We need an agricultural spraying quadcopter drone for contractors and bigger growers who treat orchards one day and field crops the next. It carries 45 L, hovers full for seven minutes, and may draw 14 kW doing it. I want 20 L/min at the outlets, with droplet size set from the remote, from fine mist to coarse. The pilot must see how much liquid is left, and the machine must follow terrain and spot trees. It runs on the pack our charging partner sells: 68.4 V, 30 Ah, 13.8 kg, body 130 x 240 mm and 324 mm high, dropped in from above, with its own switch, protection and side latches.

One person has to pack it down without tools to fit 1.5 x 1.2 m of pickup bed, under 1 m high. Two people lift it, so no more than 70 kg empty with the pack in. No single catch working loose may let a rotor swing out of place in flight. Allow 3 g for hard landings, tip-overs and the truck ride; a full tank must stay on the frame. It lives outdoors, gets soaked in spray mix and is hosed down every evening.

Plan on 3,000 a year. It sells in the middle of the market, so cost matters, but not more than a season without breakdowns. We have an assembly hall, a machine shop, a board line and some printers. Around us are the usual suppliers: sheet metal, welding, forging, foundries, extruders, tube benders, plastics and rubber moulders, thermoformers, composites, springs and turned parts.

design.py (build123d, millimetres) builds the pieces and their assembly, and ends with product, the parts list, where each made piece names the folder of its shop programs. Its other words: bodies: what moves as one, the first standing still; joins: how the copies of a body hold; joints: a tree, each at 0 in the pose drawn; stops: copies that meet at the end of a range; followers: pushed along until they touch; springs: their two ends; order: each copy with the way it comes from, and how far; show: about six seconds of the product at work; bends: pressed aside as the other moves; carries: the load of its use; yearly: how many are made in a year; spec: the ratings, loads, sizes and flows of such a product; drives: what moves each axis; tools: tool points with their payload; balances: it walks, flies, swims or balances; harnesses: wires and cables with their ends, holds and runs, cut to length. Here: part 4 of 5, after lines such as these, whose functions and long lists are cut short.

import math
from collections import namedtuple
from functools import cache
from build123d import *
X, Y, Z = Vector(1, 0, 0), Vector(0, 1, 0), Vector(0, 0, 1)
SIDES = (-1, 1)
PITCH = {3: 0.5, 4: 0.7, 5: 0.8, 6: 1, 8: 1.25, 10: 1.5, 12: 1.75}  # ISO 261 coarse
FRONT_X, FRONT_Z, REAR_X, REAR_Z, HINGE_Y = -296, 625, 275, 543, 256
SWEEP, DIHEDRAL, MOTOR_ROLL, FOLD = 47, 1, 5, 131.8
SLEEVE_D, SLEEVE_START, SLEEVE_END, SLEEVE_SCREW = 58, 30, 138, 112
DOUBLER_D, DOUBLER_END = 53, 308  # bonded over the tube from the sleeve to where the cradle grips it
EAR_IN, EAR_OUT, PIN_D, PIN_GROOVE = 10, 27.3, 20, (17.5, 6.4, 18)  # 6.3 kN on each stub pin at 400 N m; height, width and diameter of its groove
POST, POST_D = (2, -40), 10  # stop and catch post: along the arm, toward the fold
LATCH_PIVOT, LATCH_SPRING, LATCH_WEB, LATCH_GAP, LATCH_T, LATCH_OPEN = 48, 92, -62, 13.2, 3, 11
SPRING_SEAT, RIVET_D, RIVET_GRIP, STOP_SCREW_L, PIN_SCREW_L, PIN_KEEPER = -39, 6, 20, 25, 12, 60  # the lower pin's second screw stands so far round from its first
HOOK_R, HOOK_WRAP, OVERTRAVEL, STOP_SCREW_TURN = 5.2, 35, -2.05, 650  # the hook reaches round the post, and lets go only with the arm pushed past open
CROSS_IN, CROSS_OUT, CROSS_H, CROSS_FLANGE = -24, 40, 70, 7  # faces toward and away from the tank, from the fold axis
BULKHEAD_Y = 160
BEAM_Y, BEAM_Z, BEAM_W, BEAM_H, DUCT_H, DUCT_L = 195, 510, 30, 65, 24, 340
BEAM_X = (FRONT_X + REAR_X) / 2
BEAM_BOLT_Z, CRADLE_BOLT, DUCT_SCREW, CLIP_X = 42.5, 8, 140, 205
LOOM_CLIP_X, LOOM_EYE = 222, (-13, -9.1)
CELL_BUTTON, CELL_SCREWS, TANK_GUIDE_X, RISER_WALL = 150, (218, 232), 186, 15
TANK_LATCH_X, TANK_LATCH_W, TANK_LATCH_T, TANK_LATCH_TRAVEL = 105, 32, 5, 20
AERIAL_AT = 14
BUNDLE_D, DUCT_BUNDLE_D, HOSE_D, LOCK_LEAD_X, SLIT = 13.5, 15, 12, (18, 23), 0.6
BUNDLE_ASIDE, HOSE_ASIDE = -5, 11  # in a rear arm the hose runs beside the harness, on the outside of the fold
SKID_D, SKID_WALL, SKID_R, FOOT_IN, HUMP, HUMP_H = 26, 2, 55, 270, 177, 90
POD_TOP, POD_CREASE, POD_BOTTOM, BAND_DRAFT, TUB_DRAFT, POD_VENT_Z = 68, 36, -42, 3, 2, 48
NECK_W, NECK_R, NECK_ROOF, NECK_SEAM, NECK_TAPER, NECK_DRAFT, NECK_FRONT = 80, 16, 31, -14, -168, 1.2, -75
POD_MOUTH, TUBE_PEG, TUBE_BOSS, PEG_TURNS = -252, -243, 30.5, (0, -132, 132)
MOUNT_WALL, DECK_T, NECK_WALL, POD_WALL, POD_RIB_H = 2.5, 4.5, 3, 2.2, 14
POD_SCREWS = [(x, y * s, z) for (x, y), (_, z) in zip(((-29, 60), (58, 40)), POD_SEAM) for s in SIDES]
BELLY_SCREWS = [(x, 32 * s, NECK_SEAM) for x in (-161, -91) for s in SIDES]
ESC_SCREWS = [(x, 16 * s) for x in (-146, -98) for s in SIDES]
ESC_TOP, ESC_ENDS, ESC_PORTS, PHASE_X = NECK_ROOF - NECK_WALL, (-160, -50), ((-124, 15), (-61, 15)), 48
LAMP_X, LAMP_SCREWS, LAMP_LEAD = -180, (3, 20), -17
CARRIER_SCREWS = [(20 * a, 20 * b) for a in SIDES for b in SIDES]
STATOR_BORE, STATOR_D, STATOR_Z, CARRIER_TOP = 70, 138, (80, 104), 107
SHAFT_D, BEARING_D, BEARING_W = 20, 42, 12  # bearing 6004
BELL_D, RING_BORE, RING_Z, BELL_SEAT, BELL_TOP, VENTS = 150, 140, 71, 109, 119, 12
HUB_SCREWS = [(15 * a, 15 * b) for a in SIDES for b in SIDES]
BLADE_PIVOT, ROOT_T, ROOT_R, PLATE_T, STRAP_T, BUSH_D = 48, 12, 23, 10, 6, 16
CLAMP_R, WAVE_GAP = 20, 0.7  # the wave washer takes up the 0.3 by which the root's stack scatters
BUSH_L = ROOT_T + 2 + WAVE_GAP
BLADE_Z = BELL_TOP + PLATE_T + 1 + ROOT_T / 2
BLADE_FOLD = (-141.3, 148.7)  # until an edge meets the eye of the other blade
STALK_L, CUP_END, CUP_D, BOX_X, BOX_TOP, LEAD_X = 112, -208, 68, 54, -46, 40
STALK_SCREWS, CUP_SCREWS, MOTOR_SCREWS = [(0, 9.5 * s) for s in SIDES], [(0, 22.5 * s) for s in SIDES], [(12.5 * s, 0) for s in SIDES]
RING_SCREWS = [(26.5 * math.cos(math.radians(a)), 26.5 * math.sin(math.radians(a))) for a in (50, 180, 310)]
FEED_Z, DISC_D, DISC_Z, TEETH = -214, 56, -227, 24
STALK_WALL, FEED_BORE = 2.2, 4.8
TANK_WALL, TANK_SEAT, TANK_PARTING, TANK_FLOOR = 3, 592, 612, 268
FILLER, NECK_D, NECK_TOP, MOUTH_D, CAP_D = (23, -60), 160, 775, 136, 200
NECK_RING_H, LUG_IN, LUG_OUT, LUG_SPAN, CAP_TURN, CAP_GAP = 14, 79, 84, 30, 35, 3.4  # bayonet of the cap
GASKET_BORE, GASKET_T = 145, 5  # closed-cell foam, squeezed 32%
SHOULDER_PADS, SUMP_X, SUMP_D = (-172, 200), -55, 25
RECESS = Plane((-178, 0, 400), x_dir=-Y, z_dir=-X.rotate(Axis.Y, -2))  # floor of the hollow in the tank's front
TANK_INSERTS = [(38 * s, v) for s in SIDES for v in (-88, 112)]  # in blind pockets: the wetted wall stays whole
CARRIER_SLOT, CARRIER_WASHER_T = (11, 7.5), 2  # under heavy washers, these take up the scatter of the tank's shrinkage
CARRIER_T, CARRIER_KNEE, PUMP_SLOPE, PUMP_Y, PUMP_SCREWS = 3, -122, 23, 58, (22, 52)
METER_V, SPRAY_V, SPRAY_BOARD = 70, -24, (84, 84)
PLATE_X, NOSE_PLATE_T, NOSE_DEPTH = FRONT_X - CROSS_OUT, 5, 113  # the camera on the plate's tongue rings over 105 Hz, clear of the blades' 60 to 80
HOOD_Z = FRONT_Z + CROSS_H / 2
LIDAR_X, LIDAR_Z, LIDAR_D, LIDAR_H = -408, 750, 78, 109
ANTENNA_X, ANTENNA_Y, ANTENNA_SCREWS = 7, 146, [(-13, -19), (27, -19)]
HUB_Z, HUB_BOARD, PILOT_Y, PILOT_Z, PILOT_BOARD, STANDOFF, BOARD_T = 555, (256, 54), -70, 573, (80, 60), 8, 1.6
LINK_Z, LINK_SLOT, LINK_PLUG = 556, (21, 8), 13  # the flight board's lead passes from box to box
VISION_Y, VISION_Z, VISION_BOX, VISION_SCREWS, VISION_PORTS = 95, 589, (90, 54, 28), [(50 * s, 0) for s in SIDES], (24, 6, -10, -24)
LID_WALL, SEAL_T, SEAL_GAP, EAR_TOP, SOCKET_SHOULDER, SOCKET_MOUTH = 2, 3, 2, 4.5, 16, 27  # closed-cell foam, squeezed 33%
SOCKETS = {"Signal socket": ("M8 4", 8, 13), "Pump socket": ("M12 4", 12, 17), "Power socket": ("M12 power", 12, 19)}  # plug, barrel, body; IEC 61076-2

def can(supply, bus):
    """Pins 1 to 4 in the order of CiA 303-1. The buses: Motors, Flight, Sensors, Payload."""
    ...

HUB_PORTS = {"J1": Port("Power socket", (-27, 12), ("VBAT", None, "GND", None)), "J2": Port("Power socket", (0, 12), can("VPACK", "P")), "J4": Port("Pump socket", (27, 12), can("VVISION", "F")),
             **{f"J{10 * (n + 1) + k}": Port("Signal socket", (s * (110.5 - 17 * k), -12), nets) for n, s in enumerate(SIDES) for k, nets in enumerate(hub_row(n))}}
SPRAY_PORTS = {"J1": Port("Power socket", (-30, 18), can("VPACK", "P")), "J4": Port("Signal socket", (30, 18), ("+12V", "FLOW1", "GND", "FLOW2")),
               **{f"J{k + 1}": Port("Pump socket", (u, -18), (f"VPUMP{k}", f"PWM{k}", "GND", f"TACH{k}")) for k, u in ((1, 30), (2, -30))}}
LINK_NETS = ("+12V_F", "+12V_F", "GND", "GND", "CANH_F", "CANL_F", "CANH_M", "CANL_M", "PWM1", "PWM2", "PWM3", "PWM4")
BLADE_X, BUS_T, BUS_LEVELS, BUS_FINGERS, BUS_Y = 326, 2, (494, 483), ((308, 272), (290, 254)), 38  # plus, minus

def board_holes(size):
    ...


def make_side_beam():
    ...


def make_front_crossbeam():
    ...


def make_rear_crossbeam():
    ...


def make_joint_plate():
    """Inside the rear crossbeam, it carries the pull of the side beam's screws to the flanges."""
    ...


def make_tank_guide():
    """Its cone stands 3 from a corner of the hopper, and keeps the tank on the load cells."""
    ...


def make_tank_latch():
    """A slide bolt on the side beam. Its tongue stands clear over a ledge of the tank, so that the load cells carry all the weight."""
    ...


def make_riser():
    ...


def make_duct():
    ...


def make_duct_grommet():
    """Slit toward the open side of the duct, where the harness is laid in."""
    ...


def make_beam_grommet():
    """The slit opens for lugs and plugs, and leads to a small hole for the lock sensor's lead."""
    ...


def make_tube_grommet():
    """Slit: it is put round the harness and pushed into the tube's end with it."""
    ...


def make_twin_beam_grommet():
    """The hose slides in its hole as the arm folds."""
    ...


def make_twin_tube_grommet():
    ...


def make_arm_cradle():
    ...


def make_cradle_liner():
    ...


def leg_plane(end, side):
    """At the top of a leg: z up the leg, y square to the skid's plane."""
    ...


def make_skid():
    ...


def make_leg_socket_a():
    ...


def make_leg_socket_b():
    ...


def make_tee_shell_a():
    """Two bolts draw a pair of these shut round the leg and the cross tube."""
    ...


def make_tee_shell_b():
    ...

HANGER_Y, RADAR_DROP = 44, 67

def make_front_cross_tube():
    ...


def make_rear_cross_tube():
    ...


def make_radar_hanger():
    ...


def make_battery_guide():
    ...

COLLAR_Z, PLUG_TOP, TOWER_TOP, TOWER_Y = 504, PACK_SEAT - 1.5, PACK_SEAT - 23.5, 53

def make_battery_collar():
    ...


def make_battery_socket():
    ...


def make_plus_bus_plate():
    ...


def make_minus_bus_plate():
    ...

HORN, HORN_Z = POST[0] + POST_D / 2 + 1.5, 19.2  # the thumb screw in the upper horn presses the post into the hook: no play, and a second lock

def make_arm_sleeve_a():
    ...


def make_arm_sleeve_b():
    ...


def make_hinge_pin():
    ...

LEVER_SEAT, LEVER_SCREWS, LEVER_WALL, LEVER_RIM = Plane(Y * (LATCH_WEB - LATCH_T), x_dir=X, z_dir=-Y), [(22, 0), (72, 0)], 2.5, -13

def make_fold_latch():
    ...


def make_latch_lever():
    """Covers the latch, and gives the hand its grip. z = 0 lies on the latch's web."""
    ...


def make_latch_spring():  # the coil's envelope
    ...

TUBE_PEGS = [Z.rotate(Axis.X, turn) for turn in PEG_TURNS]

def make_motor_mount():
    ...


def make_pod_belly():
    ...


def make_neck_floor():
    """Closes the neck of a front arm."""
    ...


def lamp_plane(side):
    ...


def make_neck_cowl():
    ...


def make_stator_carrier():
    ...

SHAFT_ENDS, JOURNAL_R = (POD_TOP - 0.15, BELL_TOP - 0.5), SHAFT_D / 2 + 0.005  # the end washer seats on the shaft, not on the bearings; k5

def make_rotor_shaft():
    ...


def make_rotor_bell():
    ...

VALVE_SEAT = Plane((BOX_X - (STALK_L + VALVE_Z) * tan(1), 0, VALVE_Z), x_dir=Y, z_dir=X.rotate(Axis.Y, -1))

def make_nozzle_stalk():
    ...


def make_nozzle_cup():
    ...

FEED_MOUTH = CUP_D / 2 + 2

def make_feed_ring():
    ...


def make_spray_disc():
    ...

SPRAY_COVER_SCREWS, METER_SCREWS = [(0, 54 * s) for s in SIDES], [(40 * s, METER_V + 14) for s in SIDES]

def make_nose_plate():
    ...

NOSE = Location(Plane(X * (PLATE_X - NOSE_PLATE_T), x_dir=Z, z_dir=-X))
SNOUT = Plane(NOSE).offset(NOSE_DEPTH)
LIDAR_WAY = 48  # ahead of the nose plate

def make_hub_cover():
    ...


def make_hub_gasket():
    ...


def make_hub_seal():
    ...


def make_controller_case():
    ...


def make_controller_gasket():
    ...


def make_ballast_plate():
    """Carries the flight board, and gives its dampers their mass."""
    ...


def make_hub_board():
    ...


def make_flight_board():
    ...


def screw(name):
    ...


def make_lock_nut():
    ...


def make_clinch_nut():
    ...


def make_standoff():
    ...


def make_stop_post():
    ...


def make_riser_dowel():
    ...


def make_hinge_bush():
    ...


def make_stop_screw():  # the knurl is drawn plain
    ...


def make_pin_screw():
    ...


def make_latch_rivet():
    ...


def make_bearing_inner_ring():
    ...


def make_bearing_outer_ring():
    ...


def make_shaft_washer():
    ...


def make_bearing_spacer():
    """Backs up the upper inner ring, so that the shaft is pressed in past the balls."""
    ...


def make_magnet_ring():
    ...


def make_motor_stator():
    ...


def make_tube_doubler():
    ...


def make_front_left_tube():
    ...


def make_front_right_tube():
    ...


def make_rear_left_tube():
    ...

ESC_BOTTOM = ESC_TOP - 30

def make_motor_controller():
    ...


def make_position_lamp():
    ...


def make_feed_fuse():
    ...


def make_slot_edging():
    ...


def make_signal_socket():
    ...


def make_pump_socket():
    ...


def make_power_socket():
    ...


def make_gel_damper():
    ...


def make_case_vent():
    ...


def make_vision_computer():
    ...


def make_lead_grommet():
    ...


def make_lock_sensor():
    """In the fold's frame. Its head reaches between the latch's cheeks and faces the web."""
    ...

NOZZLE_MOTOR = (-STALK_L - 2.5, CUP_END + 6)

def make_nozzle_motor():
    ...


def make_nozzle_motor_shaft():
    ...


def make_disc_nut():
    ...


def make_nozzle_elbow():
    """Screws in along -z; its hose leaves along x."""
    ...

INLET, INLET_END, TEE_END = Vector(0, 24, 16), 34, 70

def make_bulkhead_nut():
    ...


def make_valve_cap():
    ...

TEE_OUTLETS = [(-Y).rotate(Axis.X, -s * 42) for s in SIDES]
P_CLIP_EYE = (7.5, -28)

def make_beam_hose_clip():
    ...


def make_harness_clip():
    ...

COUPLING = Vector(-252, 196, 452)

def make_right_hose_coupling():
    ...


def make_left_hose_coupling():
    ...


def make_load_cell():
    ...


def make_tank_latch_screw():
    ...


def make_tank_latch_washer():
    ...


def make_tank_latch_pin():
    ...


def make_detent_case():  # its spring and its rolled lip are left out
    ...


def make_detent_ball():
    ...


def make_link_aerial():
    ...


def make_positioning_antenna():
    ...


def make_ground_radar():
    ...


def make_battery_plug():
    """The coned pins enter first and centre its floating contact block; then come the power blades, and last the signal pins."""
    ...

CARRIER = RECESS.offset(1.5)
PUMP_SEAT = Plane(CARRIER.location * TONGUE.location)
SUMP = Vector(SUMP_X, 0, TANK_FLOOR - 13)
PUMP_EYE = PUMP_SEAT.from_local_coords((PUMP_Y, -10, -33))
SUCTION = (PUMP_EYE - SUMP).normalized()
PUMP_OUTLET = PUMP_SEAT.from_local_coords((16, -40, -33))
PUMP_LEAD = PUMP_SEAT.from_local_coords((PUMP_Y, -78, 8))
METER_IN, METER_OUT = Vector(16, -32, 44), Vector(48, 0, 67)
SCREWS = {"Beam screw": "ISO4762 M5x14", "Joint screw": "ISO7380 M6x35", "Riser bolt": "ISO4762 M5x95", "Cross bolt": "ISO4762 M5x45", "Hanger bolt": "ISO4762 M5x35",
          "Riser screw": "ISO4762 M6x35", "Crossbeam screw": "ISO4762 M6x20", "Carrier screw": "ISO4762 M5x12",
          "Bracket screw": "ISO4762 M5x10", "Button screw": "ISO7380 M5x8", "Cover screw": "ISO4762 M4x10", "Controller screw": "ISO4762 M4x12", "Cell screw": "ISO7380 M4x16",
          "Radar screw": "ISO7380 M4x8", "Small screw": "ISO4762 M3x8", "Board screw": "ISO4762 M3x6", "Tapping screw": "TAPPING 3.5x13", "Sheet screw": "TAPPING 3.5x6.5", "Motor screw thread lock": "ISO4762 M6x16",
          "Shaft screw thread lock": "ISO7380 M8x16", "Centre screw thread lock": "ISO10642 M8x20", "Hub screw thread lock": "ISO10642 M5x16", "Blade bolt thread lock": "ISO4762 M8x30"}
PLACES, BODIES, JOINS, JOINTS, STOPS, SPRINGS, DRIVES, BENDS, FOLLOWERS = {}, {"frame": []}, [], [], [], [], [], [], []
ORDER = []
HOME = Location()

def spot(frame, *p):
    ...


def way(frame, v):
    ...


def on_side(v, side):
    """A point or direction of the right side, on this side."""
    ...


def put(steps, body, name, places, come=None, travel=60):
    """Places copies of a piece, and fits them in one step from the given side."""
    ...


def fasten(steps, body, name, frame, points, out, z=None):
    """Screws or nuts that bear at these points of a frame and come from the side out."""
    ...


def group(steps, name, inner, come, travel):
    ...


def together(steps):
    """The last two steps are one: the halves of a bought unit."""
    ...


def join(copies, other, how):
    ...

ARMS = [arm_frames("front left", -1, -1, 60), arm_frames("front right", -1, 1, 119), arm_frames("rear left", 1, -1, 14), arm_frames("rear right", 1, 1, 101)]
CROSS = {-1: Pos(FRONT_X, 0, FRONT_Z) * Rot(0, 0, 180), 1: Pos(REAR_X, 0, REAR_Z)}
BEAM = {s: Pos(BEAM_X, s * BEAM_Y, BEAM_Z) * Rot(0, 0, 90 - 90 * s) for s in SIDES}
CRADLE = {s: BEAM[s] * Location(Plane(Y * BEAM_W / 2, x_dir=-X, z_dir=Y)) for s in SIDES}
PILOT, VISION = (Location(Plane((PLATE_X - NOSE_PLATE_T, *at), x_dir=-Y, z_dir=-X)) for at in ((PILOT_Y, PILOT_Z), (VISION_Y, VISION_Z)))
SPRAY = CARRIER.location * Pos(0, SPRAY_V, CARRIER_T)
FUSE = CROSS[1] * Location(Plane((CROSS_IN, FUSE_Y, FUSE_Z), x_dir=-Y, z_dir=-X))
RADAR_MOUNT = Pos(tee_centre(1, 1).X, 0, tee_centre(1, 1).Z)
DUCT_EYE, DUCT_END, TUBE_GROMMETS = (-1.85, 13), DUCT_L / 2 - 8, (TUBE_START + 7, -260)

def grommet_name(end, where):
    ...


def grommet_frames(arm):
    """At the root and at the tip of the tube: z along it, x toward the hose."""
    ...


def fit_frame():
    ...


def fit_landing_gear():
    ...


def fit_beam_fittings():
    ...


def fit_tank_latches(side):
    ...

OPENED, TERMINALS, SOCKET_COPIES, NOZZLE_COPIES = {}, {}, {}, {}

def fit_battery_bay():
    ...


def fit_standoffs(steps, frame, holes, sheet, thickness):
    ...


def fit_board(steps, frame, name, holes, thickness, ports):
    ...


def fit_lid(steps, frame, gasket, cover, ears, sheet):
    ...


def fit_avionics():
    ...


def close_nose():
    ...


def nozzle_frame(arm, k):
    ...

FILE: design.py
def build_nozzle(arm, k):
    steps, body, frame = [], f"{arm.name} arm", nozzle_frame(arm, k)
    disc, up, down = f"{arm.name} {('inner', 'outer')[k]} disc", way(frame, Z), way(frame, -Z)
    put(steps, body, "Nozzle cup", frame)
    motor = [put(steps, body, "Nozzle motor", frame, down, 110), put(steps, disc, "Nozzle motor shaft", frame)]
    together(steps)
    fasten(steps, body, "Small screw", frame, MOTOR_SCREWS, Z, -STALK_L)
    stalk, valve = [], valve_frame(arm, k)
    put(stalk, body, "Nozzle stalk", frame)
    put(stalk, body, ("Valve cap", "Valve elbow")[k], valve, way(valve, Z), 20)
    fasten(stalk, body, "Bulkhead nut", valve, [(0, 0)], -Z, -STALK_WALL)
    group(steps, f"{arm.name} stalk {k + 1}", stalk, up, 60)
    join(put(steps, body, "Lead grommet", frame * Pos(LEAD_X, 0, BOX_TOP), up, 15), f"Nozzle stalk-{len(PLACES['Nozzle stalk'])}", "press")
    NOZZLE_COPIES[arm.name, k] = len(PLACES["Nozzle motor"])
    fasten(steps, body, "Tapping screw", frame, CUP_SCREWS, -Z, -STALK_L - 2.5)
    put(steps, body, "Feed ring", frame, down)
    fasten(steps, body, "Small screw", frame, RING_SCREWS, -Z, CUP_END - 3)
    put(steps, body, "Nozzle elbow", frame * Location(Plane((FEED_MOUTH - 0.05, 0, FEED_Z), x_dir=Z, z_dir=X)), way(frame, X), 20)
    put(steps, disc, "Spray disc", frame, down)
    fasten(steps, disc, "Disc nut", frame, [(0, 0)], -Z, DISC_Z)
    JOINTS.append({"name": disc, "type": "hinge", "on": body, "moves": disc, "at": spot(frame, 0, 0, CUP_END), "axis": up})
    DRIVES.append({"joint": disc, "by": motor, "rated": 0.113, "peak": 0.18, "speed": 96000})  # the rated torque flings 5 L/min at 16,000 rpm, or 6 L/min at 13,300
    return steps


def build_motor(arm):
    steps, body, rotor, pod = [], f"{arm.name} arm", f"{arm.name} rotor", arm.pod
    up, down, spun = way(pod, Z), way(pod, -Z), pod * Rot(0, 0, arm.phase)
    carrier = put(steps, body, "Stator carrier", pod)
    inner = []
    for z, come in ((POD_TOP, down), (CARRIER_TOP - BEARING_W, up)):
        if inner:
            put(steps, rotor, "Bearing spacer", pod * Pos(0, 0, POD_TOP + BEARING_W), up, 40)
        join(put(steps, body, "Bearing outer ring", pod * Pos(0, 0, z), come, 20), carrier, "press")
        inner.append(put(steps, rotor, "Bearing inner ring", pod * Pos(0, 0, z)))
        together(steps)
    stator = put(steps, body, "Motor stator", pod, up)
    join(stator, carrier, "glue")
    turning = []
    bell = put(turning, rotor, "Rotor bell", spun)
    shaft = put(turning, rotor, "Rotor shaft", spun, down)
    magnets = put(turning, rotor, "Magnet ring", spun * Pos(0, 0, RING_Z), down)
    join([bell, *inner], shaft, "press")
    join(magnets, bell, "glue")
    group(steps, f"{arm.name} bell", turning, up, 70)
    put(steps, rotor, "Shaft washer", pod * Pos(0, 0, SHAFT_ENDS[0] - 2), down)
    fasten(steps, rotor, "Shaft screw thread lock", pod, [(0, 0)], -Z, SHAFT_ENDS[0] - 2)
    JOINTS.append({"name": rotor, "type": "hinge", "on": body, "moves": rotor, "at": spot(pod, 0, 0, sum(STATOR_Z) / 2), "axis": up})
    DRIVES.append({"joint": rotor, "by": [stator, magnets], "rated": 17, "peak": 38, "speed": 14400})
    return steps


def valve_frame(arm, k):
    return nozzle_frame(arm, k) * VALVE_SEAT.location


def stowed(arm, rear_aside=45):
    """Both blades laid back along the arm. The front arms fold first, so the rear blades stand aside for them."""
    aside = rear_aside if arm.end > 0 else 5
    return {f"{arm.name} rotor": (arm.hand * (90 + aside) - arm.phase + 180) % 360 - 180, f"{arm.name} blade 1": 90, f"{arm.name} blade 2": -90}


def close_pod(arm):
    """The tray under the neck and the cover under the head; on a rear arm each comes with its nozzle."""
    steps, body, pod = ORDER, f"{arm.name} arm", arm.pod
    down, rear = way(pod, -Z), arm.end > 0
    for k, name, screws in ((1, "Pod cover", POD_SCREWS), (0, "Pod belly" if rear else "Neck floor", BELLY_SCREWS)):
        if rear:
            nozzle = build_nozzle(arm, k)
            put(nozzle, body, name, pod, way(pod, Z))
            fasten(nozzle, body, "Tapping screw", nozzle_frame(arm, k), STALK_SCREWS, Z, (MOUNT_WALL, POD_WALL)[k])
            group(steps, f"{arm.name} nozzle {k + 1}", nozzle, down, 60 + 30 * k)
        else:
            put(steps, body, name, pod, down, 90)
        fasten(steps, body, "Cover screw", pod * Pos(0, 0, -3), screws, -Z)
        steps[-1]["travel"] = 25 + 55 * k
    for out in TUBE_PEGS[1:]:
        fasten(steps, body, "Button screw", pod, [X * TUBE_PEG + out * (TUBE_BOSS + MOUNT_WALL * rear)], out)
    if rear:
        put(steps, body, "Valve tee", valve_frame(arm, 0), way(valve_frame(arm, 0), Z), 15)


def fit_arm(arm):
    steps, body, hand, hinge, pod = [], f"{arm.name} arm", arm.hand, arm.hinge, arm.pod
    out, up, down = way(arm.axis, X), way(pod, Z), way(pod, -Z)
    tube = put(steps, body, f"{arm.name.capitalize()} tube", arm.axis)
    for frame, s in zip(grommet_frames(arm), SIDES):
        join(put(steps, body, grommet_name(arm.end, "tube"), frame * Pos(0, 0, -5), way(arm.axis, s * X), 100), tube, "glue")
    doubler = put(steps, body, "Tube doubler", arm.axis * Plane.YZ.offset(SLEEVE_END).location, way(arm.axis, -X), DOUBLER_END)
    sleeve = put(steps, body, "Arm sleeve A" if hand > 0 else "Arm sleeve B", hinge, way(arm.axis, -X), 120)
    join([doubler, sleeve], tube, "glue")
    for s in SIDES:
        fasten(steps, body, "Button screw", arm.axis, [(SLEEVE_SCREW, 0, s * 30.5)], s * Z)

    latch, aside = f"{arm.name} latch", way(hinge, -hand * Y)
    spring = put(steps, body, "Latch spring", hinge * Location(Plane((LATCH_SPRING, hand * SPRING_SEAT, 0), z_dir=-hand * Y)), aside, 30)
    hook = put(steps, latch, "Fold latch", hinge * Rot(90 - 90 * hand, 0, 0), aside, 40)
    lock, thumb = f"{arm.name} lock", hinge * Pos(POST[0] + POST_D / 2 + STOP_SCREW_L, hand * POST[1], HORN_Z) * Rot(0, 90, 0)
    stop = put(steps, lock, "Stop screw", thumb, way(hinge, X), 20)
    rivet = put(steps, body, "Latch rivet", hinge * Pos(LATCH_PIVOT, hand * POST[1], RIVET_GRIP / 2), Z, 40)  # its head keeps the thumb screw captive
    grip = hinge * Rot(90 - 90 * hand, 0, 0) * LEVER_SEAT.location
    put(steps, latch, "Latch lever", grip, aside, 30)
    fasten(steps, latch, "Radar screw", grip, LEVER_SCREWS, Z, LEVER_WALL)

    head = []
    mount = put(head, body, "Motor mount", pod)
    group(head, f"{arm.name} motor", build_motor(arm), up, 40)
    fasten(head, body, "Motor screw thread lock", pod, CARRIER_SCREWS, -Z, POD_TOP - DECK_T)
    put(head, body, "Motor controller", pod, down)  # on thermal paste
    if arm.end < 0:
        cowl, lamp = [], pod * lamp_plane(-hand).location
        put(cowl, body, "Neck cowl", pod)
        put(cowl, body, "Position lamp", lamp, way(lamp, Z))
        fasten(cowl, body, "Board screw", lamp, [(0, v) for v in LAMP_SCREWS], -Z, -POD_WALL)
        group(head, f"{arm.name} cowl", cowl, up, 70)
        fasten(head, body, "Controller screw", pod, ESC_SCREWS, Z, NECK_ROOF + 2)
    else:
        fasten(head, body, "Cover screw", pod, ESC_SCREWS, Z, NECK_ROOF)
    group(steps, f"{arm.name} drive", head, out, 80)
    join(mount, tube, "glue")
    fasten(steps, body, "Button screw", pod, [(TUBE_PEG, 0)], Z, TUBE_BOSS)

    beam = "Rear crossbeam-1" if arm.end > 0 else "Front crossbeam-1"
    group(ORDER, body, steps, way(hinge, X), 100)
    for s in SIDES:
        face = hinge * Rot(90 - 90 * s, 0, 0)
        join(put(ORDER, "frame", "Hinge bush", face * Pos(0, 0, CROSS_H / 2), s * Z, 15), beam, "press")
        put(ORDER, body, "Hinge pin", face, s * Z, 35)
    fasten(ORDER, body, "Pin screw", hinge, [(0, hand * (PIN_GROOVE[2] / 2 + PIN_SCREW_L), s * PIN_GROOVE[0]) for s in SIDES], hand * Y)
    keeper = (hand * Y).rotate(Axis.Z, hand * PIN_KEEPER)  # either screw alone keeps the lower pin from dropping out
    fasten(ORDER, body, "Pin screw", hinge, [keeper * (PIN_GROOVE[2] / 2 + PIN_SCREW_L) - Z * PIN_GROOVE[0]], keeper)
    post = put(ORDER, "frame", "Stop post", hinge * Pos(POST[0], hand * POST[1], -CROSS_H / 2), Z, 80)
    join(post, beam, "press")

    fold, liner = f"{arm.name} fold", f"Cradle liner-{2 + arm.side + (arm.end < 0)}"
    front, rear = (a for a in ARMS if a.side == arm.side)
    parked = stowed(front) | stowed(rear) | ({f"{front.name} latch": LATCH_OPEN, f"{front.name} fold": FOLD} if arm is rear else {})
    JOINTS[:0] = [{"name": fold, "type": "hinge", "on": "frame", "moves": body, "at": spot(hinge, 0, 0, 0), "axis": [0, 0, hand], "range": [OVERTRAVEL, FOLD],
                   "after": {lock: STOP_SCREW_TURN, latch: LATCH_OPEN} | parked, "holds_by": [hook, post]},
                  {"name": latch, "type": "hinge", "on": body, "moves": latch, "at": spot(hinge, LATCH_PIVOT, hand * POST[1], 0), "axis": [0, 0, hand], "range": [0, LATCH_OPEN],
                   "after": {lock: STOP_SCREW_TURN, fold: OVERTRAVEL}},
                  {"name": lock, "type": "screw", "on": body, "moves": lock, "at": spot(thumb, 0, 0, -16), "axis": way(hinge, X), "pitch": PITCH[8], "range": [0, STOP_SCREW_TURN]}]
    STOPS.extend([{"joint": fold, "at": OVERTRAVEL, "between": [sleeve, post]}, {"joint": fold, "at": FOLD, "between": [doubler, liner]},
                  {"joint": lock, "at": 0, "between": [stop, post]}, {"joint": lock, "at": STOP_SCREW_TURN, "between": [stop, rivet]},
                  {"joint": latch, "at": 0, "between": [hook, post]}, {"joint": latch, "at": LATCH_OPEN, "between": [hook, sleeve]}])
    SPRINGS.append({"copy": spring, "from": [body, spot(hinge, LATCH_SPRING, hand * SPRING_SEAT, 0)], "to": [latch, spot(hinge, LATCH_SPRING, hand * LATCH_WEB, 0)]})
    BENDS.append([liner, doubler])

def fit_propeller(arm):
    steps, rotor, spun = ORDER, f"{arm.name} rotor", arm.pod * Rot(0, 0, arm.phase)
    up, seat, blades = way(spun, Z), BELL_TOP + PLATE_T, {}
    put(steps, rotor, "Lower blade plate", spun * Pos(0, 0, BELL_TOP), up)
    fasten(steps, rotor, "Centre screw thread lock", spun, [(0, 0)], Z, seat)
    fasten(steps, rotor, "Hub screw thread lock", spun, HUB_SCREWS, Z, seat)
    for k in (1, 2):
        pivot, blade = spun * Rot(0, 0, 180 * k) * Pos(BLADE_PIVOT, 0, 0), f"{arm.name} blade {k}"
        put(steps, rotor, "Blade bush", pivot * Pos(0, 0, seat), up)
        put(steps, rotor, "Blade washer", pivot * Pos(0, 0, seat), up)
        copy = blades[blade] = put(steps, blade, "Blade CW" if arm.hand > 0 else "Blade CCW", pivot * Pos(0, 0, BLADE_Z), up)
        washer = put(steps, rotor, "Blade washer", pivot * Pos(0, 0, BLADE_Z + ROOT_T / 2), up)
        put(steps, rotor, "Blade wave washer", pivot * Pos(0, 0, seat + BUSH_L - WAVE_GAP), up)
        JOINTS.append({"name": blade, "type": "hinge", "on": rotor, "moves": blade, "at": spot(pivot, 0, 0, BLADE_Z), "axis": way(spun, -arm.hand * Z), "range": list(BLADE_FOLD), "holds_by": [washer, copy]})
    put(steps, rotor, "Upper blade plate", spun * Pos(0, 0, seat + BUSH_L), up)
    STOPS.extend({"joint": blade, "at": at, "between": list(blades.values())} for blade in blades for at in BLADE_FOLD)
    fasten(steps, rotor, "Blade bolt thread lock", spun, [(s * BLADE_PIVOT, 0) for s in SIDES], Z, seat + BUSH_L + STRAP_T)


def fit_tank():
    steps, body, carrier, front = [], "frame", CARRIER.location, CARRIER.z_dir
    tank, mouth = put(steps, body, "Tank", HOME), Pos(*FILLER, NECK_TOP + NECK_RING_H)
    join(put(steps, body, "Tank insert", [RECESS.location * Pos(*p) for p in TANK_INSERTS], front, 20), tank, "press")
    neck = put(steps, body, "Neck ring", mouth, Z)
    join(neck, tank, "weld")
    join(put(steps, body, "Sump strainer", Pos(SUMP_X, 0, TANK_FLOOR), -Z), tank, "weld")
    pumps = []
    plate = put(pumps, body, "Pump carrier", carrier)
    fit_standoffs(pumps, SPRAY, board_holes(SPRAY_BOARD), plate, CARRIER_T)
    fit_board(pumps, SPRAY, "Spray", board_holes(SPRAY_BOARD), CARRIER_T, SPRAY_PORTS)
    fit_lid(pumps, SPRAY, "Spray gasket", "Spray cover", SPRAY_COVER_SCREWS, plate)
    for name in ("Left pump", "Right pump"):
        put(pumps, body, name, HOME, -PUMP_SEAT.z_dir)
    fasten(pumps, body, "Cover screw", PUMP_SEAT.location, [(s * PUMP_Y, -v) for s in SIDES for v in PUMP_SCREWS], Z, CARRIER_T)
    put(pumps, body, "Flow meter", carrier * Pos(0, METER_V, CARRIER_T), front)
    fasten(pumps, body, "Board screw", carrier, METER_SCREWS, Z, CARRIER_T + 3)
    group(steps, "pumps", pumps, front, 100)
    fasten(steps, body, "Carrier washer", carrier, TANK_INSERTS, Z, CARRIER_T)
    fasten(steps, body, "Carrier screw", carrier, TANK_INSERTS, Z, CARRIER_T + CARRIER_WASHER_T)
    group(ORDER, "tank", steps, Z, 600)
    ORDER[-1]["aside"] = OPENED  # the tank goes in past the open latches, which ride over their detent balls
    join([tank], "Load cell-1", "rests")
    JOINS.extend([tank, f"Load cell-{k}", "rests"] for k in (2, 3, 4))
    join(put(ORDER, body, "Filler strainer", mouth, Z, 90), neck, "rests")
    cap = []
    closure = put(cap, "cap", "Tank cap", mouth * Pos(0, 0, CAP_GAP))
    gasket = put(cap, "cap", "Cap gasket", mouth * Pos(0, 0, CAP_GAP - GASKET_T), -Z)
    join(gasket, closure, "press")  # stretched 1% over the spigot
    put(cap, "cap", "Cap vent", mouth * Pos(0, 0, CAP_GAP + 3), Z)
    fasten(cap, "cap", "Bulkhead nut", mouth, [(0, 0)], -Z, CAP_GAP)
    group(ORDER, "cap", cap, Z, 40)
    axis = {"at": spot(mouth, 0, 0, -1.5), "axis": [0, 0, 1]}
    ORDER[-1]["turn"] = axis | {"angle": CAP_TURN}
    JOINTS.append({"name": "cap", "type": "hinge", "on": body, "moves": "cap", **axis, "range": [0, CAP_TURN], "holds_by": [gasket, neck]})
    STOPS.extend({"joint": "cap", "at": at, "between": [closure, neck]} for at in (0, CAP_TURN))
    join([f"Battery guide-{k}" for k in (1, 2)], put(ORDER, body, "Battery", HOME, Z, 350), "snap")  # the pack's own sprung latches, which its handle draws back, are drawn as fixed barbs


fit_frame()
fit_landing_gear()
fit_beam_fittings()
fit_tank_latches(-1)
fit_tank_latches(1)
fit_battery_bay()
fit_avionics()
for each in ARMS:
    fit_arm(each)
for each in ARMS:
    close_pod(each)
close_nose()
fit_tank()
for each in ARMS:
    fit_propeller(each)


# ---------------------------------------------------------------- Wiring and hoses
# Lift      68.4 V, 205 A in loaded hover while spraying: battery (own switch, fuse and protection) > battery plug > bus plates > four motor controllers,
#           48 A (rear 53 A) on 10 mm2 silicone wire that bears 75 A. Their fused auxiliary outputs feed two nozzles (rear, 3.3 A each) or a lamp (front), all at 68.4 V.
# Hub       68.4 V, 5.2 A: bus plates > time-lag feed fuse 15 A > J1. Four fast fuses part it there: payload 7 A (4.5 A), vision computer 2 A (0.45 A), each converter 2 A.
# 12 V      The 1.67 A converter feeds antennas (0.2 A), load cells and lock sensors (0.24 A) and ground radar (0.45 A), each behind its own PTC.
#           The 0.5 A converter feeds only the flight board and the hub's logic (0.2 A); a diode from the other backs it up.
# Throttle  Each motor controller has a PWM line of its own, and the motor bus (500 kbit/s, 5 m in all, terminated at its star point) as the second path.
# Data      Flight bus: flight board, hub, antennas, vision computer. The hub's processor alone links it to the sensor bus (250 kbit/s) and the payload bus.
#           Camera and lidar reach the vision computer by Ethernet; its radio carries video and commands.
# There is no stop button: the remote stops the motors, and pulling the battery isolates everything.

HARNESSES = []
THREADED = {"fitted_in_place": True}  # the plug goes on once the lead is through its grommet
CORES, DOWN, UP = ("brown", "white", "blue", "black"), [0, 0, -1], [0, 0, 1]
WIRED = "@rear right arm"  # the frame's leads are plugged once all arms are on


def lead(on, frame, at, out, by="lead", **more):
    return {"on": on, "by": by, "at": spot(frame, *at), "out": way(frame, out), **more}


def socket(board, ref, **more):
    copy, place, port = SOCKET_COPIES[board, ref]
    return lead(copy, place, (0, 0, SOCKET_MOUTH), Z, SOCKETS[port.socket][0], keyed="coloured rings on plug and socket", **more)


def vision_socket(k, by, **more):
    return lead("Vision computer-1", VISION, (VISION_PORTS[k], -VISION_BOX[1] / 2, 9), -Y, by, **more)


def inline(at, out, by, arm, frame, **more):
    """The two ends of a plug pair between an arm's harness and the frame's."""
    return [{"by": by, "at": list(at), "out": list(out * s), "mates": other, "after": WIRED, **more} for s, other in ((1, frame), (-1, arm))]


def eye(by, frame, at, along, how="by", **more):
    return {how: by, "at": spot(frame, *at), "along": way(frame, along), **more}


def cable(start, end, amps, nets, kind="4x0.14 twisted-pair cable", d=3.9):
    cores = [[net, str(k), str(k), colour, amps if k in (1, 3) else 0.05] for k, (net, colour) in enumerate(zip(nets, CORES), 1) if net]
    return {"kind": kind, "d": d, "from": start, "to": end, "cores": cores}


def harness(name, after, ends, runs, holds=None, **contents):
    HARNESSES.append({"name": name, "after": after, "ends": ends, "holds": holds or {}, "runs": runs, **contents})


def link(name, after, a, b, via, what, holds=None):
    harness(name, after, {"a": a, "b": b}, [["a", *via, "b"]], holds, cables=[what])


def hose(d, bore, colour):
    return {"kind": f"{colour} hose, bore {bore}", "d": d, "from": "a", "to": "b"}


def ethernet(amps):
    return {"kind": "8x0.08 twisted-pair Ethernet and 12 V cable", "d": 4.6, "from": "a", "to": "b", "amps": amps}


POLES = (("plus", "VBAT", "red"), ("minus", "GND", "black"))
BULLETS = {"amps": 80, "mm2": 10}  # insulated, ring-sealed 7 mm bullets; plus and minus are of opposite gender


def lug(pole, arm, **more):
    stud = (BUS_FINGERS[pole][arm.end < 0], arm.side * BUS_Y)
    return lead(TERMINALS[stud], HOME, (*stud, BUS_LEVELS[pole]), Y * arm.side, "ring M5", row=DOWN, **more)


def beam_eye(arm, x, **more):
    return eye(f"{grommet_name(arm.end, 'beam')}-{1 + (arm.side > 0)}", CROSS[arm.end], (x, arm.hand * BULKHEAD_Y, 0), Y, **more)


def tube_eyes(arm, x):
    return {key: eye(f"{grommet_name(arm.end, 'tube')}-{k + 2 * (arm.side > 0)}", frame, (x, 0, 0), Z) for k, (key, frame) in enumerate(zip(("root", "tip"), grommet_frames(arm)), 1)}


def arm_pair(arm):
    """Under the fold: the power leads of a front arm, the signal lead of a rear one. Its other leads end at the hub or the bus plates."""
    s, names = arm.side, (f"{arm.name.capitalize()} arm.pair", f"{('Left', 'Right')[arm.side > 0]} main.pair_{'fr'[arm.end > 0]}")
    if arm.end < 0:
        return inline((-280, s * 148, 556), Vector(-0.4, -0.3 * s, 0.87), "bullet", *names, row=[0.6, -0.8 * s, 0], pitch=11, **BULLETS)
    return inline((244, s * 128, 525), -s * Y, "M8 4", *names)


def arm_harness(arm):
    """Fitted on the bench with its lugs and plugs on, so that an arm is swapped without cutting anything."""
    k, s, rear, hung, driven = ARMS.index(arm) + 1, arm.side, arm.end > 0, f"@{arm.name} arm", f"@{arm.name} drive"
    esc, ref = f"Motor controller-{k}", f"J{15 + 5 * s + 4 * rear}"
    holds = {"beam": beam_eye(arm, BUNDLE_ASIDE * rear, after=hung), **tube_eyes(arm, BUNDLE_ASIDE * rear)}
    ends = {"power": lead(esc, arm.pod, (ESC_ENDS[0], 0, 4), -X, "bullet", row=way(arm.pod, Y), pitch=17, after=driven, **BULLETS),
            "signal": lead(esc, arm.pod, (ESC_ENDS[0], 0, 14), -X, "M8 4", after=driven), "pair": arm_pair(arm)[0]}
    runs = [{"via": ["beam", 158, "root", 490 if rear else 445, "tip"], "cover": "braid"}, ["tip", 89, "power"], ["tip", 75, "signal"]]
    if rear:
        ends |= {name: lug(pole, arm, after=hung) for pole, (name, _, _) in enumerate(POLES)}
        runs += [[name, 140, [BUS_FINGERS[pole][0] - 14 + 4 * pole, s * 105, 514], "beam"] for pole, (name, _, _) in enumerate(POLES)]
        runs.append(["pair", 190, [240, s * 82, 508], [262, s * 95, 498], [275, s * 115, 515], "beam"])
    else:
        ends["hub"] = socket("Hub", ref, exit=UP, after=hung)
        runs += [["hub", 100, [-296, s * 112, 592], "beam"], ["pair", 100, [-298, s * 128, 594], "beam"]]
    wires = [[net, f"{name}.1" if rear else f"pair.{pole}", f"power.{pole}", f"10 mm2 silicone {colour}", 53 if rear else 48] for pole, (name, net, colour) in enumerate(POLES, 1)]
    harness(f"{arm.name.capitalize()} arm", holds["tip"]["by"], ends, runs, holds, wires=wires, cables=[cable("pair" if rear else "hub", "signal", 0.05, HUB_PORTS[ref].nets)])


def side_harness(s):
    """Laid into the open duct before that is screwed under the side beam."""
    n, first = (s > 0), 15 + 5 * s
    front, rear = (a for a in ARMS if a.side == s)
    hub = lambda k, exit=DOWN: socket("Hub", f"J{first + k}", exit=exit)
    nets = lambda k: HUB_PORTS[f"J{first + k}"].nets
    lock = lambda arm: lead(f"Lock sensor-{ARMS.index(arm) + 1}", arm.hinge, (-25, -57 * arm.hand, 0), (-0.96, -0.28 * arm.hand, 0))
    holds = {key: eye(f"Duct grommet-{2 * n + k + 1}", BEAM[s], (s * end * DUCT_END, *DUCT_EYE), X) for k, (key, end) in enumerate((("duct_f", -1), ("duct_r", 1)))}
    for k, (key, end) in enumerate((("clip_f", -1), ("clip_r", 1))):
        clip = f"Harness clip-{2 * n + k + 1}"
        holds[key] = eye(clip, BEAM[s] * Pos(s * end * LOOM_CLIP_X, 0, DUCT_H), (0, *LOOM_EYE), X, after=clip)
    holds["beam"] = beam_eye(rear, LOCK_LEAD_X[1], after=WIRED)
    ends = {"pair_f": arm_pair(front)[1], "pair_r": arm_pair(rear)[1], "hub_motor": hub(4), "hub_lock": hub(5), "hub_end": hub(6), "lock": lock(rear),
            **{name: lug(pole, front) for pole, (name, _, _) in enumerate(POLES)}}
    runs = [{"via": ["clip_f", 63, "duct_f", 328, "duct_r", 63, "clip_r"], "cover": "braid"}, ["pair_f", 61, "clip_f"], ["clip_r", 46, "pair_r"],
            ["clip_r", 215, [238, s * 155, 505], [262, s * 125, 499], [285, s * 125, 515], "beam", 42, "lock"],
            *([key, 190 + 17 * k, [-275, s * 100, 497], "clip_f"] for k, key in enumerate(("hub_motor", "hub_lock", "hub_end"))),
            *([name, 172 - 12 * pole, [BUS_FINGERS[pole][1] - 22 + 8 * pole, s * 150, 496], "clip_r"] for pole, (name, _, _) in enumerate(POLES))]
    wires = [[net, f"{name}.1", f"pair_f.{pole}", f"10 mm2 silicone {colour}", 48] for pole, (name, net, colour) in enumerate(POLES, 1)]
    cables = [cable("hub_motor", "pair_r", 0.05, nets(4)), cable("hub_lock", "lock", 0.01, nets(5), "3x0.08 cable", 3)]
    if s < 0:
        ends |= {"hub": socket("Hub", "J1", exit=[0, -1, 0]), "fuse_in": lead("Feed fuse-1", FUSE, (-14, -20, 7), -Y), "fuse_out": lead("Feed fuse-1", FUSE, (20, -13, 7), X),
                 "end": lead("Battery plug-1", HOME, (BLADE_X, -42, PLUG_TOP - 6), -Y)}
        runs += [{"via": ["hub", 175, [-262, -125, 540], "clip_f"], "cover": "sleeve"}, ["plus", 108, [272, -78, 491], [252, -92, 498], "fuse_in"], ["fuse_out", 90, "clip_r"],
                 ["clip_r", 265, [250, -150, 498], [322, -95, 497], [326, -72, 550], "end"]]
        wires += [["VBAT", "plus.1", "fuse_in.1", "AWG16 silicone red", 5.2], ["VBAT", "fuse_out.1", "hub.1", "AWG16 silicone red", 5.2], ["GND", "minus.1", "hub.3", "AWG16 silicone black", 5.2]]
    else:
        ends["end"] = lead("Ground radar-1", RADAR_MOUNT, (-24, 60, 12 - RADAR_DROP), Y)
        holds |= {f"leg_{k}": eye("Skid-2", leg_plane(1, 1).location, (-SKID_D / 2 - 2.2, 0, -z), Z, "tie", after=WIRED) for k, z in enumerate((95, 235))}
        runs.append(["clip_r", 150, [245, 196, 488], "leg_0", 142, "leg_1", 240, [330, 160, 175], "end"])
    cables.append(cable("hub_end", "end", 0.45 if n else 0.05, nets(6)))
    harness(f"{('Left', 'Right')[n]} main", f"Duct grommet-{2 * n + 2}", {key: end | {"after": WIRED} for key, end in ends.items()}, runs, holds, wires=wires, cables=cables)
    link(f"{front.name.capitalize()} lock", WIRED, hub(1, UP), lock(front), [130, [-305, s * 100, 594], "beam", 42], cable("a", "b", 0.01, nets(1), "3x0.08 cable", 3), {"beam": beam_eye(front, LOCK_LEAD_X[0])})


def side_leads(s):
    n, name, top = (s > 0), ("Left", "Right")[s > 0], BEAM_Z + BEAM_H + 6
    antenna, scale = f"J{17 + 5 * s}", f"J{18 + 5 * s}"
    link(f"{name} antenna", WIRED, socket("Hub", antenna, exit=UP), lead(f"Positioning antenna-{n + 1}", HOME, (FRONT_X - ANTENNA_X + 22.3, s * ANTENNA_Y, HOOD_Z + 12), X),
         [165, [-264, s * 90, 584], [-260, s * 120, 630]], cable("a", "b", 0.1, HUB_PORTS[antenna].nets))
    cells, inner, outer = [f"Load cell-{2 * n + k}" for k in (1, 2)], CELL_BUTTON - 10, CELL_SCREWS[1] + 8
    link(f"{name} load cell", WIRED, socket("Hub", scale, exit=UP), lead(cells[0], HOME, (BEAM_X - outer + 4, s * (BEAM_Y - BEAM_W / 2), top), -s * Y), [150, [-262, s * 115, 580]],
         cable("a", "b", 0.1, HUB_PORTS[scale].nets))
    ends = {key: lead(c, HOME, (BEAM_X + e * inner, s * BEAM_Y, top), -e * X) for key, c, e in zip("ab", cells, SIDES)}
    arch = [(inner - 5, 0, 0), *((TANK_LATCH_X + u * TANK_LATCH_W / 2, 3.5, 5.5) for u in (1, -1)), (TANK_LATCH_X - 55, 0, -4)]  # clear over a tank latch
    runs = [{"via": [key, 143, *([BEAM_X + e * x, s * (BEAM_Y + y), top + z] for x, y, z in arch), "beam"], "dressed": True} for key, e in zip("ab", SIDES)]
    harness(f"{name} load cell link", WIRED, ends, runs, {"beam": eye("tape", HOME, (BEAM_X, s * BEAM_Y, top - 4), X, on=f"Side beam-{n + 1}")},
            cables=[cable("a", "b", 0.05, HUB_PORTS[scale].nets)])
    tapes = {"nose": eye("tape", HOME, (PLATE_X + 12, s * 118, HUB_Z - HUB_BOARD[1] / 2 - 4.4), Y, on="Hub cover-1"), "duct": eye("tape", HOME, (-160, s * BEAM_Y, BEAM_Z - 0.6), X, on=f"Duct-{n + 1}")}
    link(f"{name} aerial", WIRED, vision_socket(2 + n, "SMA", keyed="either socket serves"), lead(f"Link aerial-{n + 1}", CRADLE[s], (s * 8, -12, AERIAL_AT), X * s),
         [(270, 115)[n], [-338, 90, 504], "nose", 205, [-275, s * 160, 500], "duct", 155], {"kind": "coax", "d": 1.8, "from": "a", "to": "b"}, tapes)


def pod_leads(arm):
    k, pod, name = ARMS.index(arm) + 1, arm.pod, arm.name.capitalize()
    esc = f"Motor controller-{k}"
    ends = {"a": lead(esc, pod, (ESC_ENDS[1], 0, 11), X, "bullet", row=way(pod, Y), pitch=9, **BULLETS), "b": lead(f"Motor stator-{k}", pod, (PHASE_X, 0, STATOR_Z[0] - 4), -Z, row=way(pod, Y), pitch=6.6)}
    harness(f"{name} phases", esc, ends, [["a", 125, "b"]], wires=[[net, f"a.{p}", f"b.{p}", f"10 mm2 silicone {colour}", 60] for p, (net, colour) in enumerate(zip("UVW", ("yellow", "blue", "orange")), 1)])
    port = lambda j, **more: lead(esc, pod, (*ESC_PORTS[j], ESC_BOTTOM), -Z, ("M8 4", "M12 4")[j], keyed="lead length", **more)
    nets = ("VAUX", "PWM", "GND", "TACH")
    if arm.end < 0:
        lamp = pod * lamp_plane(-arm.hand).location
        link(f"{name} lamp", f"@{arm.name} cowl", port(1, exit=way(pod, (-0.6, -0.8, 0))), lead(f"Position lamp-{k}", lamp, (0, LAMP_LEAD, 0), -Z), [145, spot(pod, -150, -10 * arm.hand, -20)],
             cable("a", "b", 0.05, nets, "4x0.14 cable", 3.5))
        return
    valve, tee = valve_frame(arm, 0), f"Valve tee-{k - 2}"
    link(f"{name} valve link", tee, lead(f"Valve elbow-{k - 2}", valve_frame(arm, 1), (0, 0, INLET_END), Z, "fitting"), lead(tee, valve, (0, 0, TEE_END), Z, "fitting"), [34], hose(HOSE_D, 9, "white"))
    for j, plug in enumerate((port(0, exit=way(pod, -X)), port(1))):
        nozzle, number = nozzle_frame(arm, j), NOZZLE_COPIES[arm.name, j]
        link(f"{name} nozzle {j + 1} lead", f"Lead grommet-{number}", plug | THREADED, lead(f"Nozzle motor-{number}", nozzle, (0, 0, NOZZLE_MOTOR[0]), Z),
             [(140, 57)[j], *[spot(pod, -192, 3, -38)] * (not j), "seal", 85], cable("a", "b", 3.3, nets, "4x0.34 cable", 4.4), {"seal": eye(f"Lead grommet-{number}", nozzle, (LEAD_X, 0, BOX_TOP - 1), Z)})
        link(f"{name} nozzle {j + 1} hose", tee, lead(tee, valve, Vector(0, -17, 55) + TEE_OUTLETS[j] * 20, TEE_OUTLETS[j], "fitting"),
             lead(f"Nozzle elbow-{number}", nozzle, (FEED_MOUTH + 8, 0, FEED_Z + 18), Z, "fitting"), [(102, 125)[j]], hose(8, 6, "white"))


def spray_lines(s):
    n, name, arm, meter = (s > 0), ("Left", "Right")[s > 0], ARMS[2 + (s > 0)], CARRIER.location * Pos(0, METER_V, CARRIER_T)
    mine = lambda v: on_side(v, -s)
    pump, coupling = f"{name} pump-1", f"{name} hose coupling-1"
    link(f"{name} suction hose", "@pumps", lead("Sump strainer-1", HOME, mine(SUMP + SUCTION * 34), mine(SUCTION), "fitting"), lead(pump, HOME, mine(PUMP_EYE - SUCTION * 26), -mine(SUCTION), "fitting"), [71], hose(16, 12, "white"))
    link(f"{name} pressure hose", "Flow meter-1", lead(pump, HOME, mine(PUMP_OUTLET + PUMP_SEAT.z_dir * 30), PUMP_SEAT.z_dir, "fitting"),
         lead("Flow meter-1", meter, (-s * METER_IN.X, METER_IN.Y, METER_IN.Z), -Y, "fitting"), [185], hose(HOSE_D, 9, "black"))
    link(f"{name} tank hose", "@tank", lead("Flow meter-1", meter, (-s * METER_OUT.X, 0, METER_OUT.Z), -s * X, "fitting"),
         lead(coupling, HOME, (COUPLING.X, s * (COUPLING.Y - 24), COUPLING.Z), -s * Y, "fitting"), [130], hose(HOSE_D, 9, "orange"))
    holds = {"beam": eye(f"Beam hose clip-{n + 1}", BEAM[s], (s * CLIP_X, BEAM_W / 2 + P_CLIP_EYE[0], 9 + P_CLIP_EYE[1]), X), **tube_eyes(arm, HOSE_ASIDE)}
    fold = [[245, s * 185, 470], [275, s * 125, 468], [288, s * 95, 505], beam_eye(arm, HOSE_ASIDE)["at"], spot(arm.hinge, 0, -15 * arm.hand, 0)]
    via = [436, [-45, s * 203, 445], "beam", 490, *fold, "root", 480, "tip", 260, spot(arm.pod, -150, 0, -18), spot(arm.pod, -85, 0, -28)]
    link(f"{name} arm hose", "@tank", lead(coupling, HOME, (COUPLING.X + 24, s * COUPLING.Y, COUPLING.Z), X, "fitting"), lead(f"Valve elbow-{n + 1}", valve_frame(arm, 1), INLET, Y, "fitting"), via, hose(HOSE_D, 9, "black"), holds)
    link(f"{name} pump lead", "Flow meter-1", socket("Spray", f"J{n + 2}", exit=way(SPRAY, -Y)), lead(pump, HOME, mine(PUMP_LEAD), PUMP_SEAT.z_dir),
         [105], cable("a", "b", 2.2, SPRAY_PORTS[f"J{n + 2}"].nets, "4x0.25 cable", 4.4))


for side in SIDES:
    side_harness(side)
    side_leads(side)
    spray_lines(side)
for each in ARMS:
    arm_harness(each)
    pod_leads(each)
harness("Flight controller", "Flight board-1", {"a": {"board": "Hub board-1", "ref": "J3"}, "b": {"board": "Flight board-1", "ref": "J1"}},
        [["a", 85, [PLATE_X + 10, PILOT_Y, LINK_Z], [PLATE_X - 31, PILOT_Y, LINK_Z], "b"]],
        wires=[[net, f"a.{k}", f"b.{k}", "AWG28 silicone " + ("red" if k < 3 else "black" if k < 5 else "white"), 0.1 if k < 5 else 0.05] for k, net in enumerate(LINK_NETS, 1)])
link("Vision computer", WIRED, socket("Hub", "J4", exit=[0, 1, 0]), vision_socket(1, "M12 4"), [200, [-275, 100, 530], [-320, 87, 490]], cable("a", "b", 0.45, HUB_PORTS["J4"].nets))
link("Camera", "Camera-1", vision_socket(0, "M8 8", after="@avionics"), lead("Camera-1", HOME, (-358, 17, 495), X), [120, [-325, 50, 485]], ethernet(0.5))
LIDAR_PORT, RADAR_PORT = (lead("Vision computer-1", VISION, (VISION_BOX[0] / 2, v, 18), X, by, after="@avionics") for v, by in ((15, "M8 8"), (-15, "M8 4")))
link("Lidar", "@hood", LIDAR_PORT, lead("Lidar-1", HOME, (LIDAR_X, 0, LIDAR_Z), -Z, "M8 8", after="Lidar-1"), [170, spot(NOSE, 655, 0, LIDAR_WAY)], ethernet(0.6))
link("Front radar", "@avionics", RADAR_PORT, lead("Front radar-1", SNOUT.location, (600, 0, 0), -Z, "M8 4"), [85], cable("a", "b", 0.25, can("+12V", "R")))
link("Flow meter", "Flow meter-1", socket("Spray", "J4"), lead("Flow meter-1", CARRIER.location, (6, METER_V - 19, 68), -Y), [85], cable("a", "b", 0.05, SPRAY_PORTS["J4"].nets))
link("Payload", "@tank", socket("Hub", "J2", exit=DOWN), socket("Spray", "J1", exit=way(SPRAY, -X)), [240, [-278, 20, 490], [-262, 75, 430]], cable("a", "b", 4.5, HUB_PORTS["J2"].nets, "4x0.75 twisted-pair cable", 6.4))


if __name__ == "__main__":
    assembly = Compound(children=[
        *[place * make_rear_crossbeam() for place in PLACES["Rear crossbeam"]],  # Rear crossbeam
        *[place * make_beam_grommet() for place in PLACES["Beam grommet"]],  # Beam grommet
        *[place * make_slot_edging() for place in PLACES["Slot edging"]],  # Slot edging
        *[place * make_side_beam() for place in PLACES["Side beam"]],  # Side beam
        *[place * make_joint_plate() for place in PLACES["Joint plate"]],  # Joint plate
        *[place * screw(SCREWS["Joint screw"]) for place in PLACES["Joint screw"]],  # Joint screw
        *[place * make_riser() for place in PLACES["Riser"]],  # Riser
        *[place * make_riser_dowel() for place in PLACES["Riser dowel"]],  # Riser dowel
        *[place * screw(SCREWS["Riser screw"]) for place in PLACES["Riser screw"]],  # Riser screw
        *[place * make_front_crossbeam() for place in PLACES["Front crossbeam"]],  # Front crossbeam
        *[place * screw(SCREWS["Crossbeam screw"]) for place in PLACES["Crossbeam screw"]],  # Crossbeam screw
        *[place * make_skid() for place in PLACES["Skid"]],  # Skid
        *[place * make_tee_shell_a() for place in PLACES["Tee shell A"]],  # Tee shell A
        *[place * make_tee_shell_b() for place in PLACES["Tee shell B"]],  # Tee shell B
        *[place * screw(SCREWS["Cross bolt"]) for place in PLACES["Cross bolt"]],  # Cross bolt
        *[place * make_lock_nut() for place in PLACES["Lock nut"]],  # Lock nut
        *[place * make_left_hose_coupling() for place in PLACES["Left hose coupling"]],  # Left hose coupling
        *[place * screw(SCREWS["Small screw"]) for place in PLACES["Small screw"]],  # Small screw
        *[place * make_leg_socket_a() for place in PLACES["Leg socket A"]],  # Leg socket A
        *[place * make_leg_socket_b() for place in PLACES["Leg socket B"]],  # Leg socket B
        *[place * make_right_hose_coupling() for place in PLACES["Right hose coupling"]],  # Right hose coupling
        *[place * make_front_cross_tube() for place in PLACES["Front cross tube"]],  # Front cross tube
        *[place * make_rear_cross_tube() for place in PLACES["Rear cross tube"]],  # Rear cross tube
        *[place * make_ground_radar() for place in PLACES["Ground radar"]],  # Ground radar
        *[place * make_radar_hanger() for place in PLACES["Radar hanger"]],  # Radar hanger
        *[place * screw(SCREWS["Cover screw"]) for place in PLACES["Cover screw"]],  # Cover screw
        *[place * screw(SCREWS["Hanger bolt"]) for place in PLACES["Hanger bolt"]],  # Hanger bolt
        *[place * screw(SCREWS["Riser bolt"]) for place in PLACES["Riser bolt"]],  # Riser bolt
        *[place * screw(SCREWS["Beam screw"]) for place in PLACES["Beam screw"]],  # Beam screw
        *[place * make_duct() for place in PLACES["Duct"]],  # Duct
        *[place * make_duct_grommet() for place in PLACES["Duct grommet"]],  # Duct grommet
        *[place * screw(SCREWS["Sheet screw"]) for place in PLACES["Sheet screw"]],  # Sheet screw
        *[place * make_arm_cradle() for place in PLACES["Arm cradle"]],  # Arm cradle
        *[place * make_link_aerial() for place in PLACES["Link aerial"]],  # Link aerial
        *[place * make_cradle_liner() for place in PLACES["Cradle liner"]],  # Cradle liner
        *[place * make_load_cell() for place in PLACES["Load cell"]],  # Load cell
        *[place * screw(SCREWS["Cell screw"]) for place in PLACES["Cell screw"]],  # Cell screw
        *[place * make_tank_guide() for place in PLACES["Tank guide"]],  # Tank guide
        *[place * screw(SCREWS["Board screw"]) for place in PLACES["Board screw"]],  # Board screw
        *[place * make_harness_clip() for place in PLACES["Harness clip"]],  # Harness clip
        *[place * make_beam_hose_clip() for place in PLACES["Beam hose clip"]],  # Beam hose clip
        *[place * make_lock_sensor() for place in PLACES["Lock sensor"]],  # Lock sensor
        *[place * make_tank_latch_pin() for place in PLACES["Tank latch pin"]],  # Tank latch pin
        *[place * make_detent_case() for place in PLACES["Detent case"]],  # Detent case
        *[place * make_detent_ball() for place in PLACES["Detent ball"]],  # Detent ball
        *[place * make_tank_latch() for place in PLACES["Tank latch"]],  # Tank latch
        *[place * make_tank_latch_washer() for place in PLACES["Tank latch washer"]],  # Tank latch washer
        *[place * make_tank_latch_screw() for place in PLACES["Tank latch screw thread lock"]],  # Tank latch screw thread lock
        *[place * make_battery_socket() for place in PLACES["Battery socket"]],  # Battery socket

        *[place * make_battery_plug() for place in PLACES["Battery plug"]],  # Battery plug
        *[place * screw(SCREWS["Tapping screw"]) for place in PLACES["Tapping screw"]],  # Tapping screw
        *[place * make_plus_bus_plate() for place in PLACES["Plus bus plate"]],  # Plus bus plate
        *[place * make_clinch_nut() for place in PLACES["Clinch nut"]],  # Clinch nut
        *[place * screw(SCREWS["Button screw"]) for place in PLACES["Button screw"]],  # Button screw
        *[place * make_minus_bus_plate() for place in PLACES["Minus bus plate"]],  # Minus bus plate
        *[place * make_feed_fuse() for place in PLACES["Feed fuse"]],  # Feed fuse
        *[place * make_battery_guide() for place in PLACES["Battery guide"]],  # Battery guide
        *[place * screw(SCREWS["Bracket screw"]) for place in PLACES["Bracket screw"]],  # Bracket screw
        *[place * make_battery_collar() for place in PLACES["Battery collar"]],  # Battery collar
        *[place * make_nose_plate() for place in PLACES["Nose plate"]],  # Nose plate
        *[place * make_standoff() for place in PLACES["Standoff"]],  # Standoff
        *[place * make_hub_board() for place in PLACES["Hub board"]],  # Hub board
        *[place * make_power_socket() for place in PLACES["Power socket"]],  # Power socket
        *[place * make_pump_socket() for place in PLACES["Pump socket"]],  # Pump socket
        *[place * make_signal_socket() for place in PLACES["Signal socket"]],  # Signal socket
        *[place * make_hub_seal() for place in PLACES["Hub seal"]],  # Hub seal
        *[place * make_gel_damper() for place in PLACES["Gel damper"]],  # Gel damper
        *[place * make_ballast_plate() for place in PLACES["Ballast plate"]],  # Ballast plate
        *[place * make_flight_board() for place in PLACES["Flight board"]],  # Flight board
        *[place * make_hub_gasket() for place in PLACES["Hub gasket"]],  # Hub gasket
        *[place * make_hub_cover() for place in PLACES["Hub cover"]],  # Hub cover
        *[place * make_controller_gasket() for place in PLACES["Controller gasket"]],  # Controller gasket
        *[place * make_controller_case() for place in PLACES["Controller case"]],  # Controller case
        *[place * make_case_vent() for place in PLACES["Case vent"]],  # Case vent
        *[place * make_vision_computer() for place in PLACES["Vision computer"]],  # Vision computer
        *[place * make_positioning_antenna() for place in PLACES["Positioning antenna"]],  # Positioning antenna
        *[place * make_front_left_tube() for place in PLACES["Front left tube"]],  # Front left tube
        *[place * make_tube_grommet() for place in PLACES["Tube grommet"]],  # Tube grommet
        *[place * make_arm_sleeve_a() for place in PLACES["Arm sleeve A"]],  # Arm sleeve A
        *[place * make_latch_spring() for place in PLACES["Latch spring"]],  # Latch spring
        *[place * make_fold_latch() for place in PLACES["Fold latch"]],  # Fold latch
        *[place * make_latch_lever() for place in PLACES["Latch lever"]],  # Latch lever
        *[place * make_tube_doubler() for place in PLACES["Tube doubler"]],  # Tube doubler
        *[place * make_stop_screw() for place in PLACES["Stop screw"]],  # Stop screw
        *[place * make_latch_rivet() for place in PLACES["Latch rivet"]],  # Latch rivet
        *[place * make_motor_mount() for place in PLACES["Motor mount"]],  # Motor mount
        *[place * make_stator_carrier() for place in PLACES["Stator carrier"]],  # Stator carrier
        *[place * make_bearing_outer_ring() for place in PLACES["Bearing outer ring"]],  # Bearing outer ring
        *[place * make_bearing_inner_ring() for place in PLACES["Bearing inner ring"]],  # Bearing inner ring
        *[place * make_bearing_spacer() for place in PLACES["Bearing spacer"]],  # Bearing spacer
        *[place * make_motor_stator() for place in PLACES["Motor stator"]],  # Motor stator
        *[place * make_rotor_bell() for place in PLACES["Rotor bell"]],  # Rotor bell
        *[place * make_rotor_shaft() for place in PLACES["Rotor shaft"]],  # Rotor shaft
        *[place * make_magnet_ring() for place in PLACES["Magnet ring"]],  # Magnet ring
        *[place * make_shaft_washer() for place in PLACES["Shaft washer"]],  # Shaft washer
        *[place * screw(SCREWS["Shaft screw thread lock"]) for place in PLACES["Shaft screw thread lock"]],  # Shaft screw thread lock
        *[place * screw(SCREWS["Motor screw thread lock"]) for place in PLACES["Motor screw thread lock"]],  # Motor screw thread lock
        *[place * make_motor_controller() for place in PLACES["Motor controller"]],  # Motor controller
        *[place * screw(SCREWS["Controller screw"]) for place in PLACES["Controller screw"]],  # Controller screw
        *[place * make_position_lamp() for place in PLACES["Position lamp"]],  # Position lamp
        *[place * make_pod_belly() for place in PLACES["Pod belly"]],  # Pod belly
        *[place * make_neck_floor() for place in PLACES["Neck floor"]],  # Neck floor
        *[place * make_neck_cowl() for place in PLACES["Neck cowl"]],  # Neck cowl
        *[place * make_twin_beam_grommet() for place in PLACES["Twin beam grommet"]],  # Twin beam grommet
        *[place * make_twin_tube_grommet() for place in PLACES["Twin tube grommet"]],  # Twin tube grommet
        *[place * make_hinge_bush() for place in PLACES["Hinge bush"]],  # Hinge bush
        *[place * make_hinge_pin() for place in PLACES["Hinge pin"]],  # Hinge pin
        *[place * make_pin_screw() for place in PLACES["Pin screw"]],  # Pin screw
        *[place * make_stop_post() for place in PLACES["Stop post"]],  # Stop post
        *[place * make_front_right_tube() for place in PLACES["Front right tube"]],  # Front right tube
        *[place * make_arm_sleeve_b() for place in PLACES["Arm sleeve B"]],  # Arm sleeve B
        *[place * make_rear_left_tube() for place in PLACES["Rear left tube"]],  # Rear left tube
        *[place * make_nozzle_cup() for place in PLACES["Nozzle cup"]],  # Nozzle cup
        *[place * make_nozzle_motor() for place in PLACES["Nozzle motor"]],  # Nozzle motor
        *[place * make_nozzle_motor_shaft() for place in PLACES["Nozzle motor shaft"]],  # Nozzle motor shaft
        *[place * make_nozzle_stalk() for place in PLACES["Nozzle stalk"]],  # Nozzle stalk
        *[place * make_valve_cap() for place in PLACES["Valve cap"]],  # Valve cap
        *[place * make_bulkhead_nut() for place in PLACES["Bulkhead nut"]],  # Bulkhead nut
        *[place * make_lead_grommet() for place in PLACES["Lead grommet"]],  # Lead grommet
        *[place * make_feed_ring() for place in PLACES["Feed ring"]],  # Feed ring
        *[place * make_nozzle_elbow() for place in PLACES["Nozzle elbow"]],  # Nozzle elbow
        *[place * make_spray_disc() for place in PLACES["Spray disc"]],  # Spray disc
        *[place * make_disc_nut() for place in PLACES["Disc nut"]],  # Disc nut
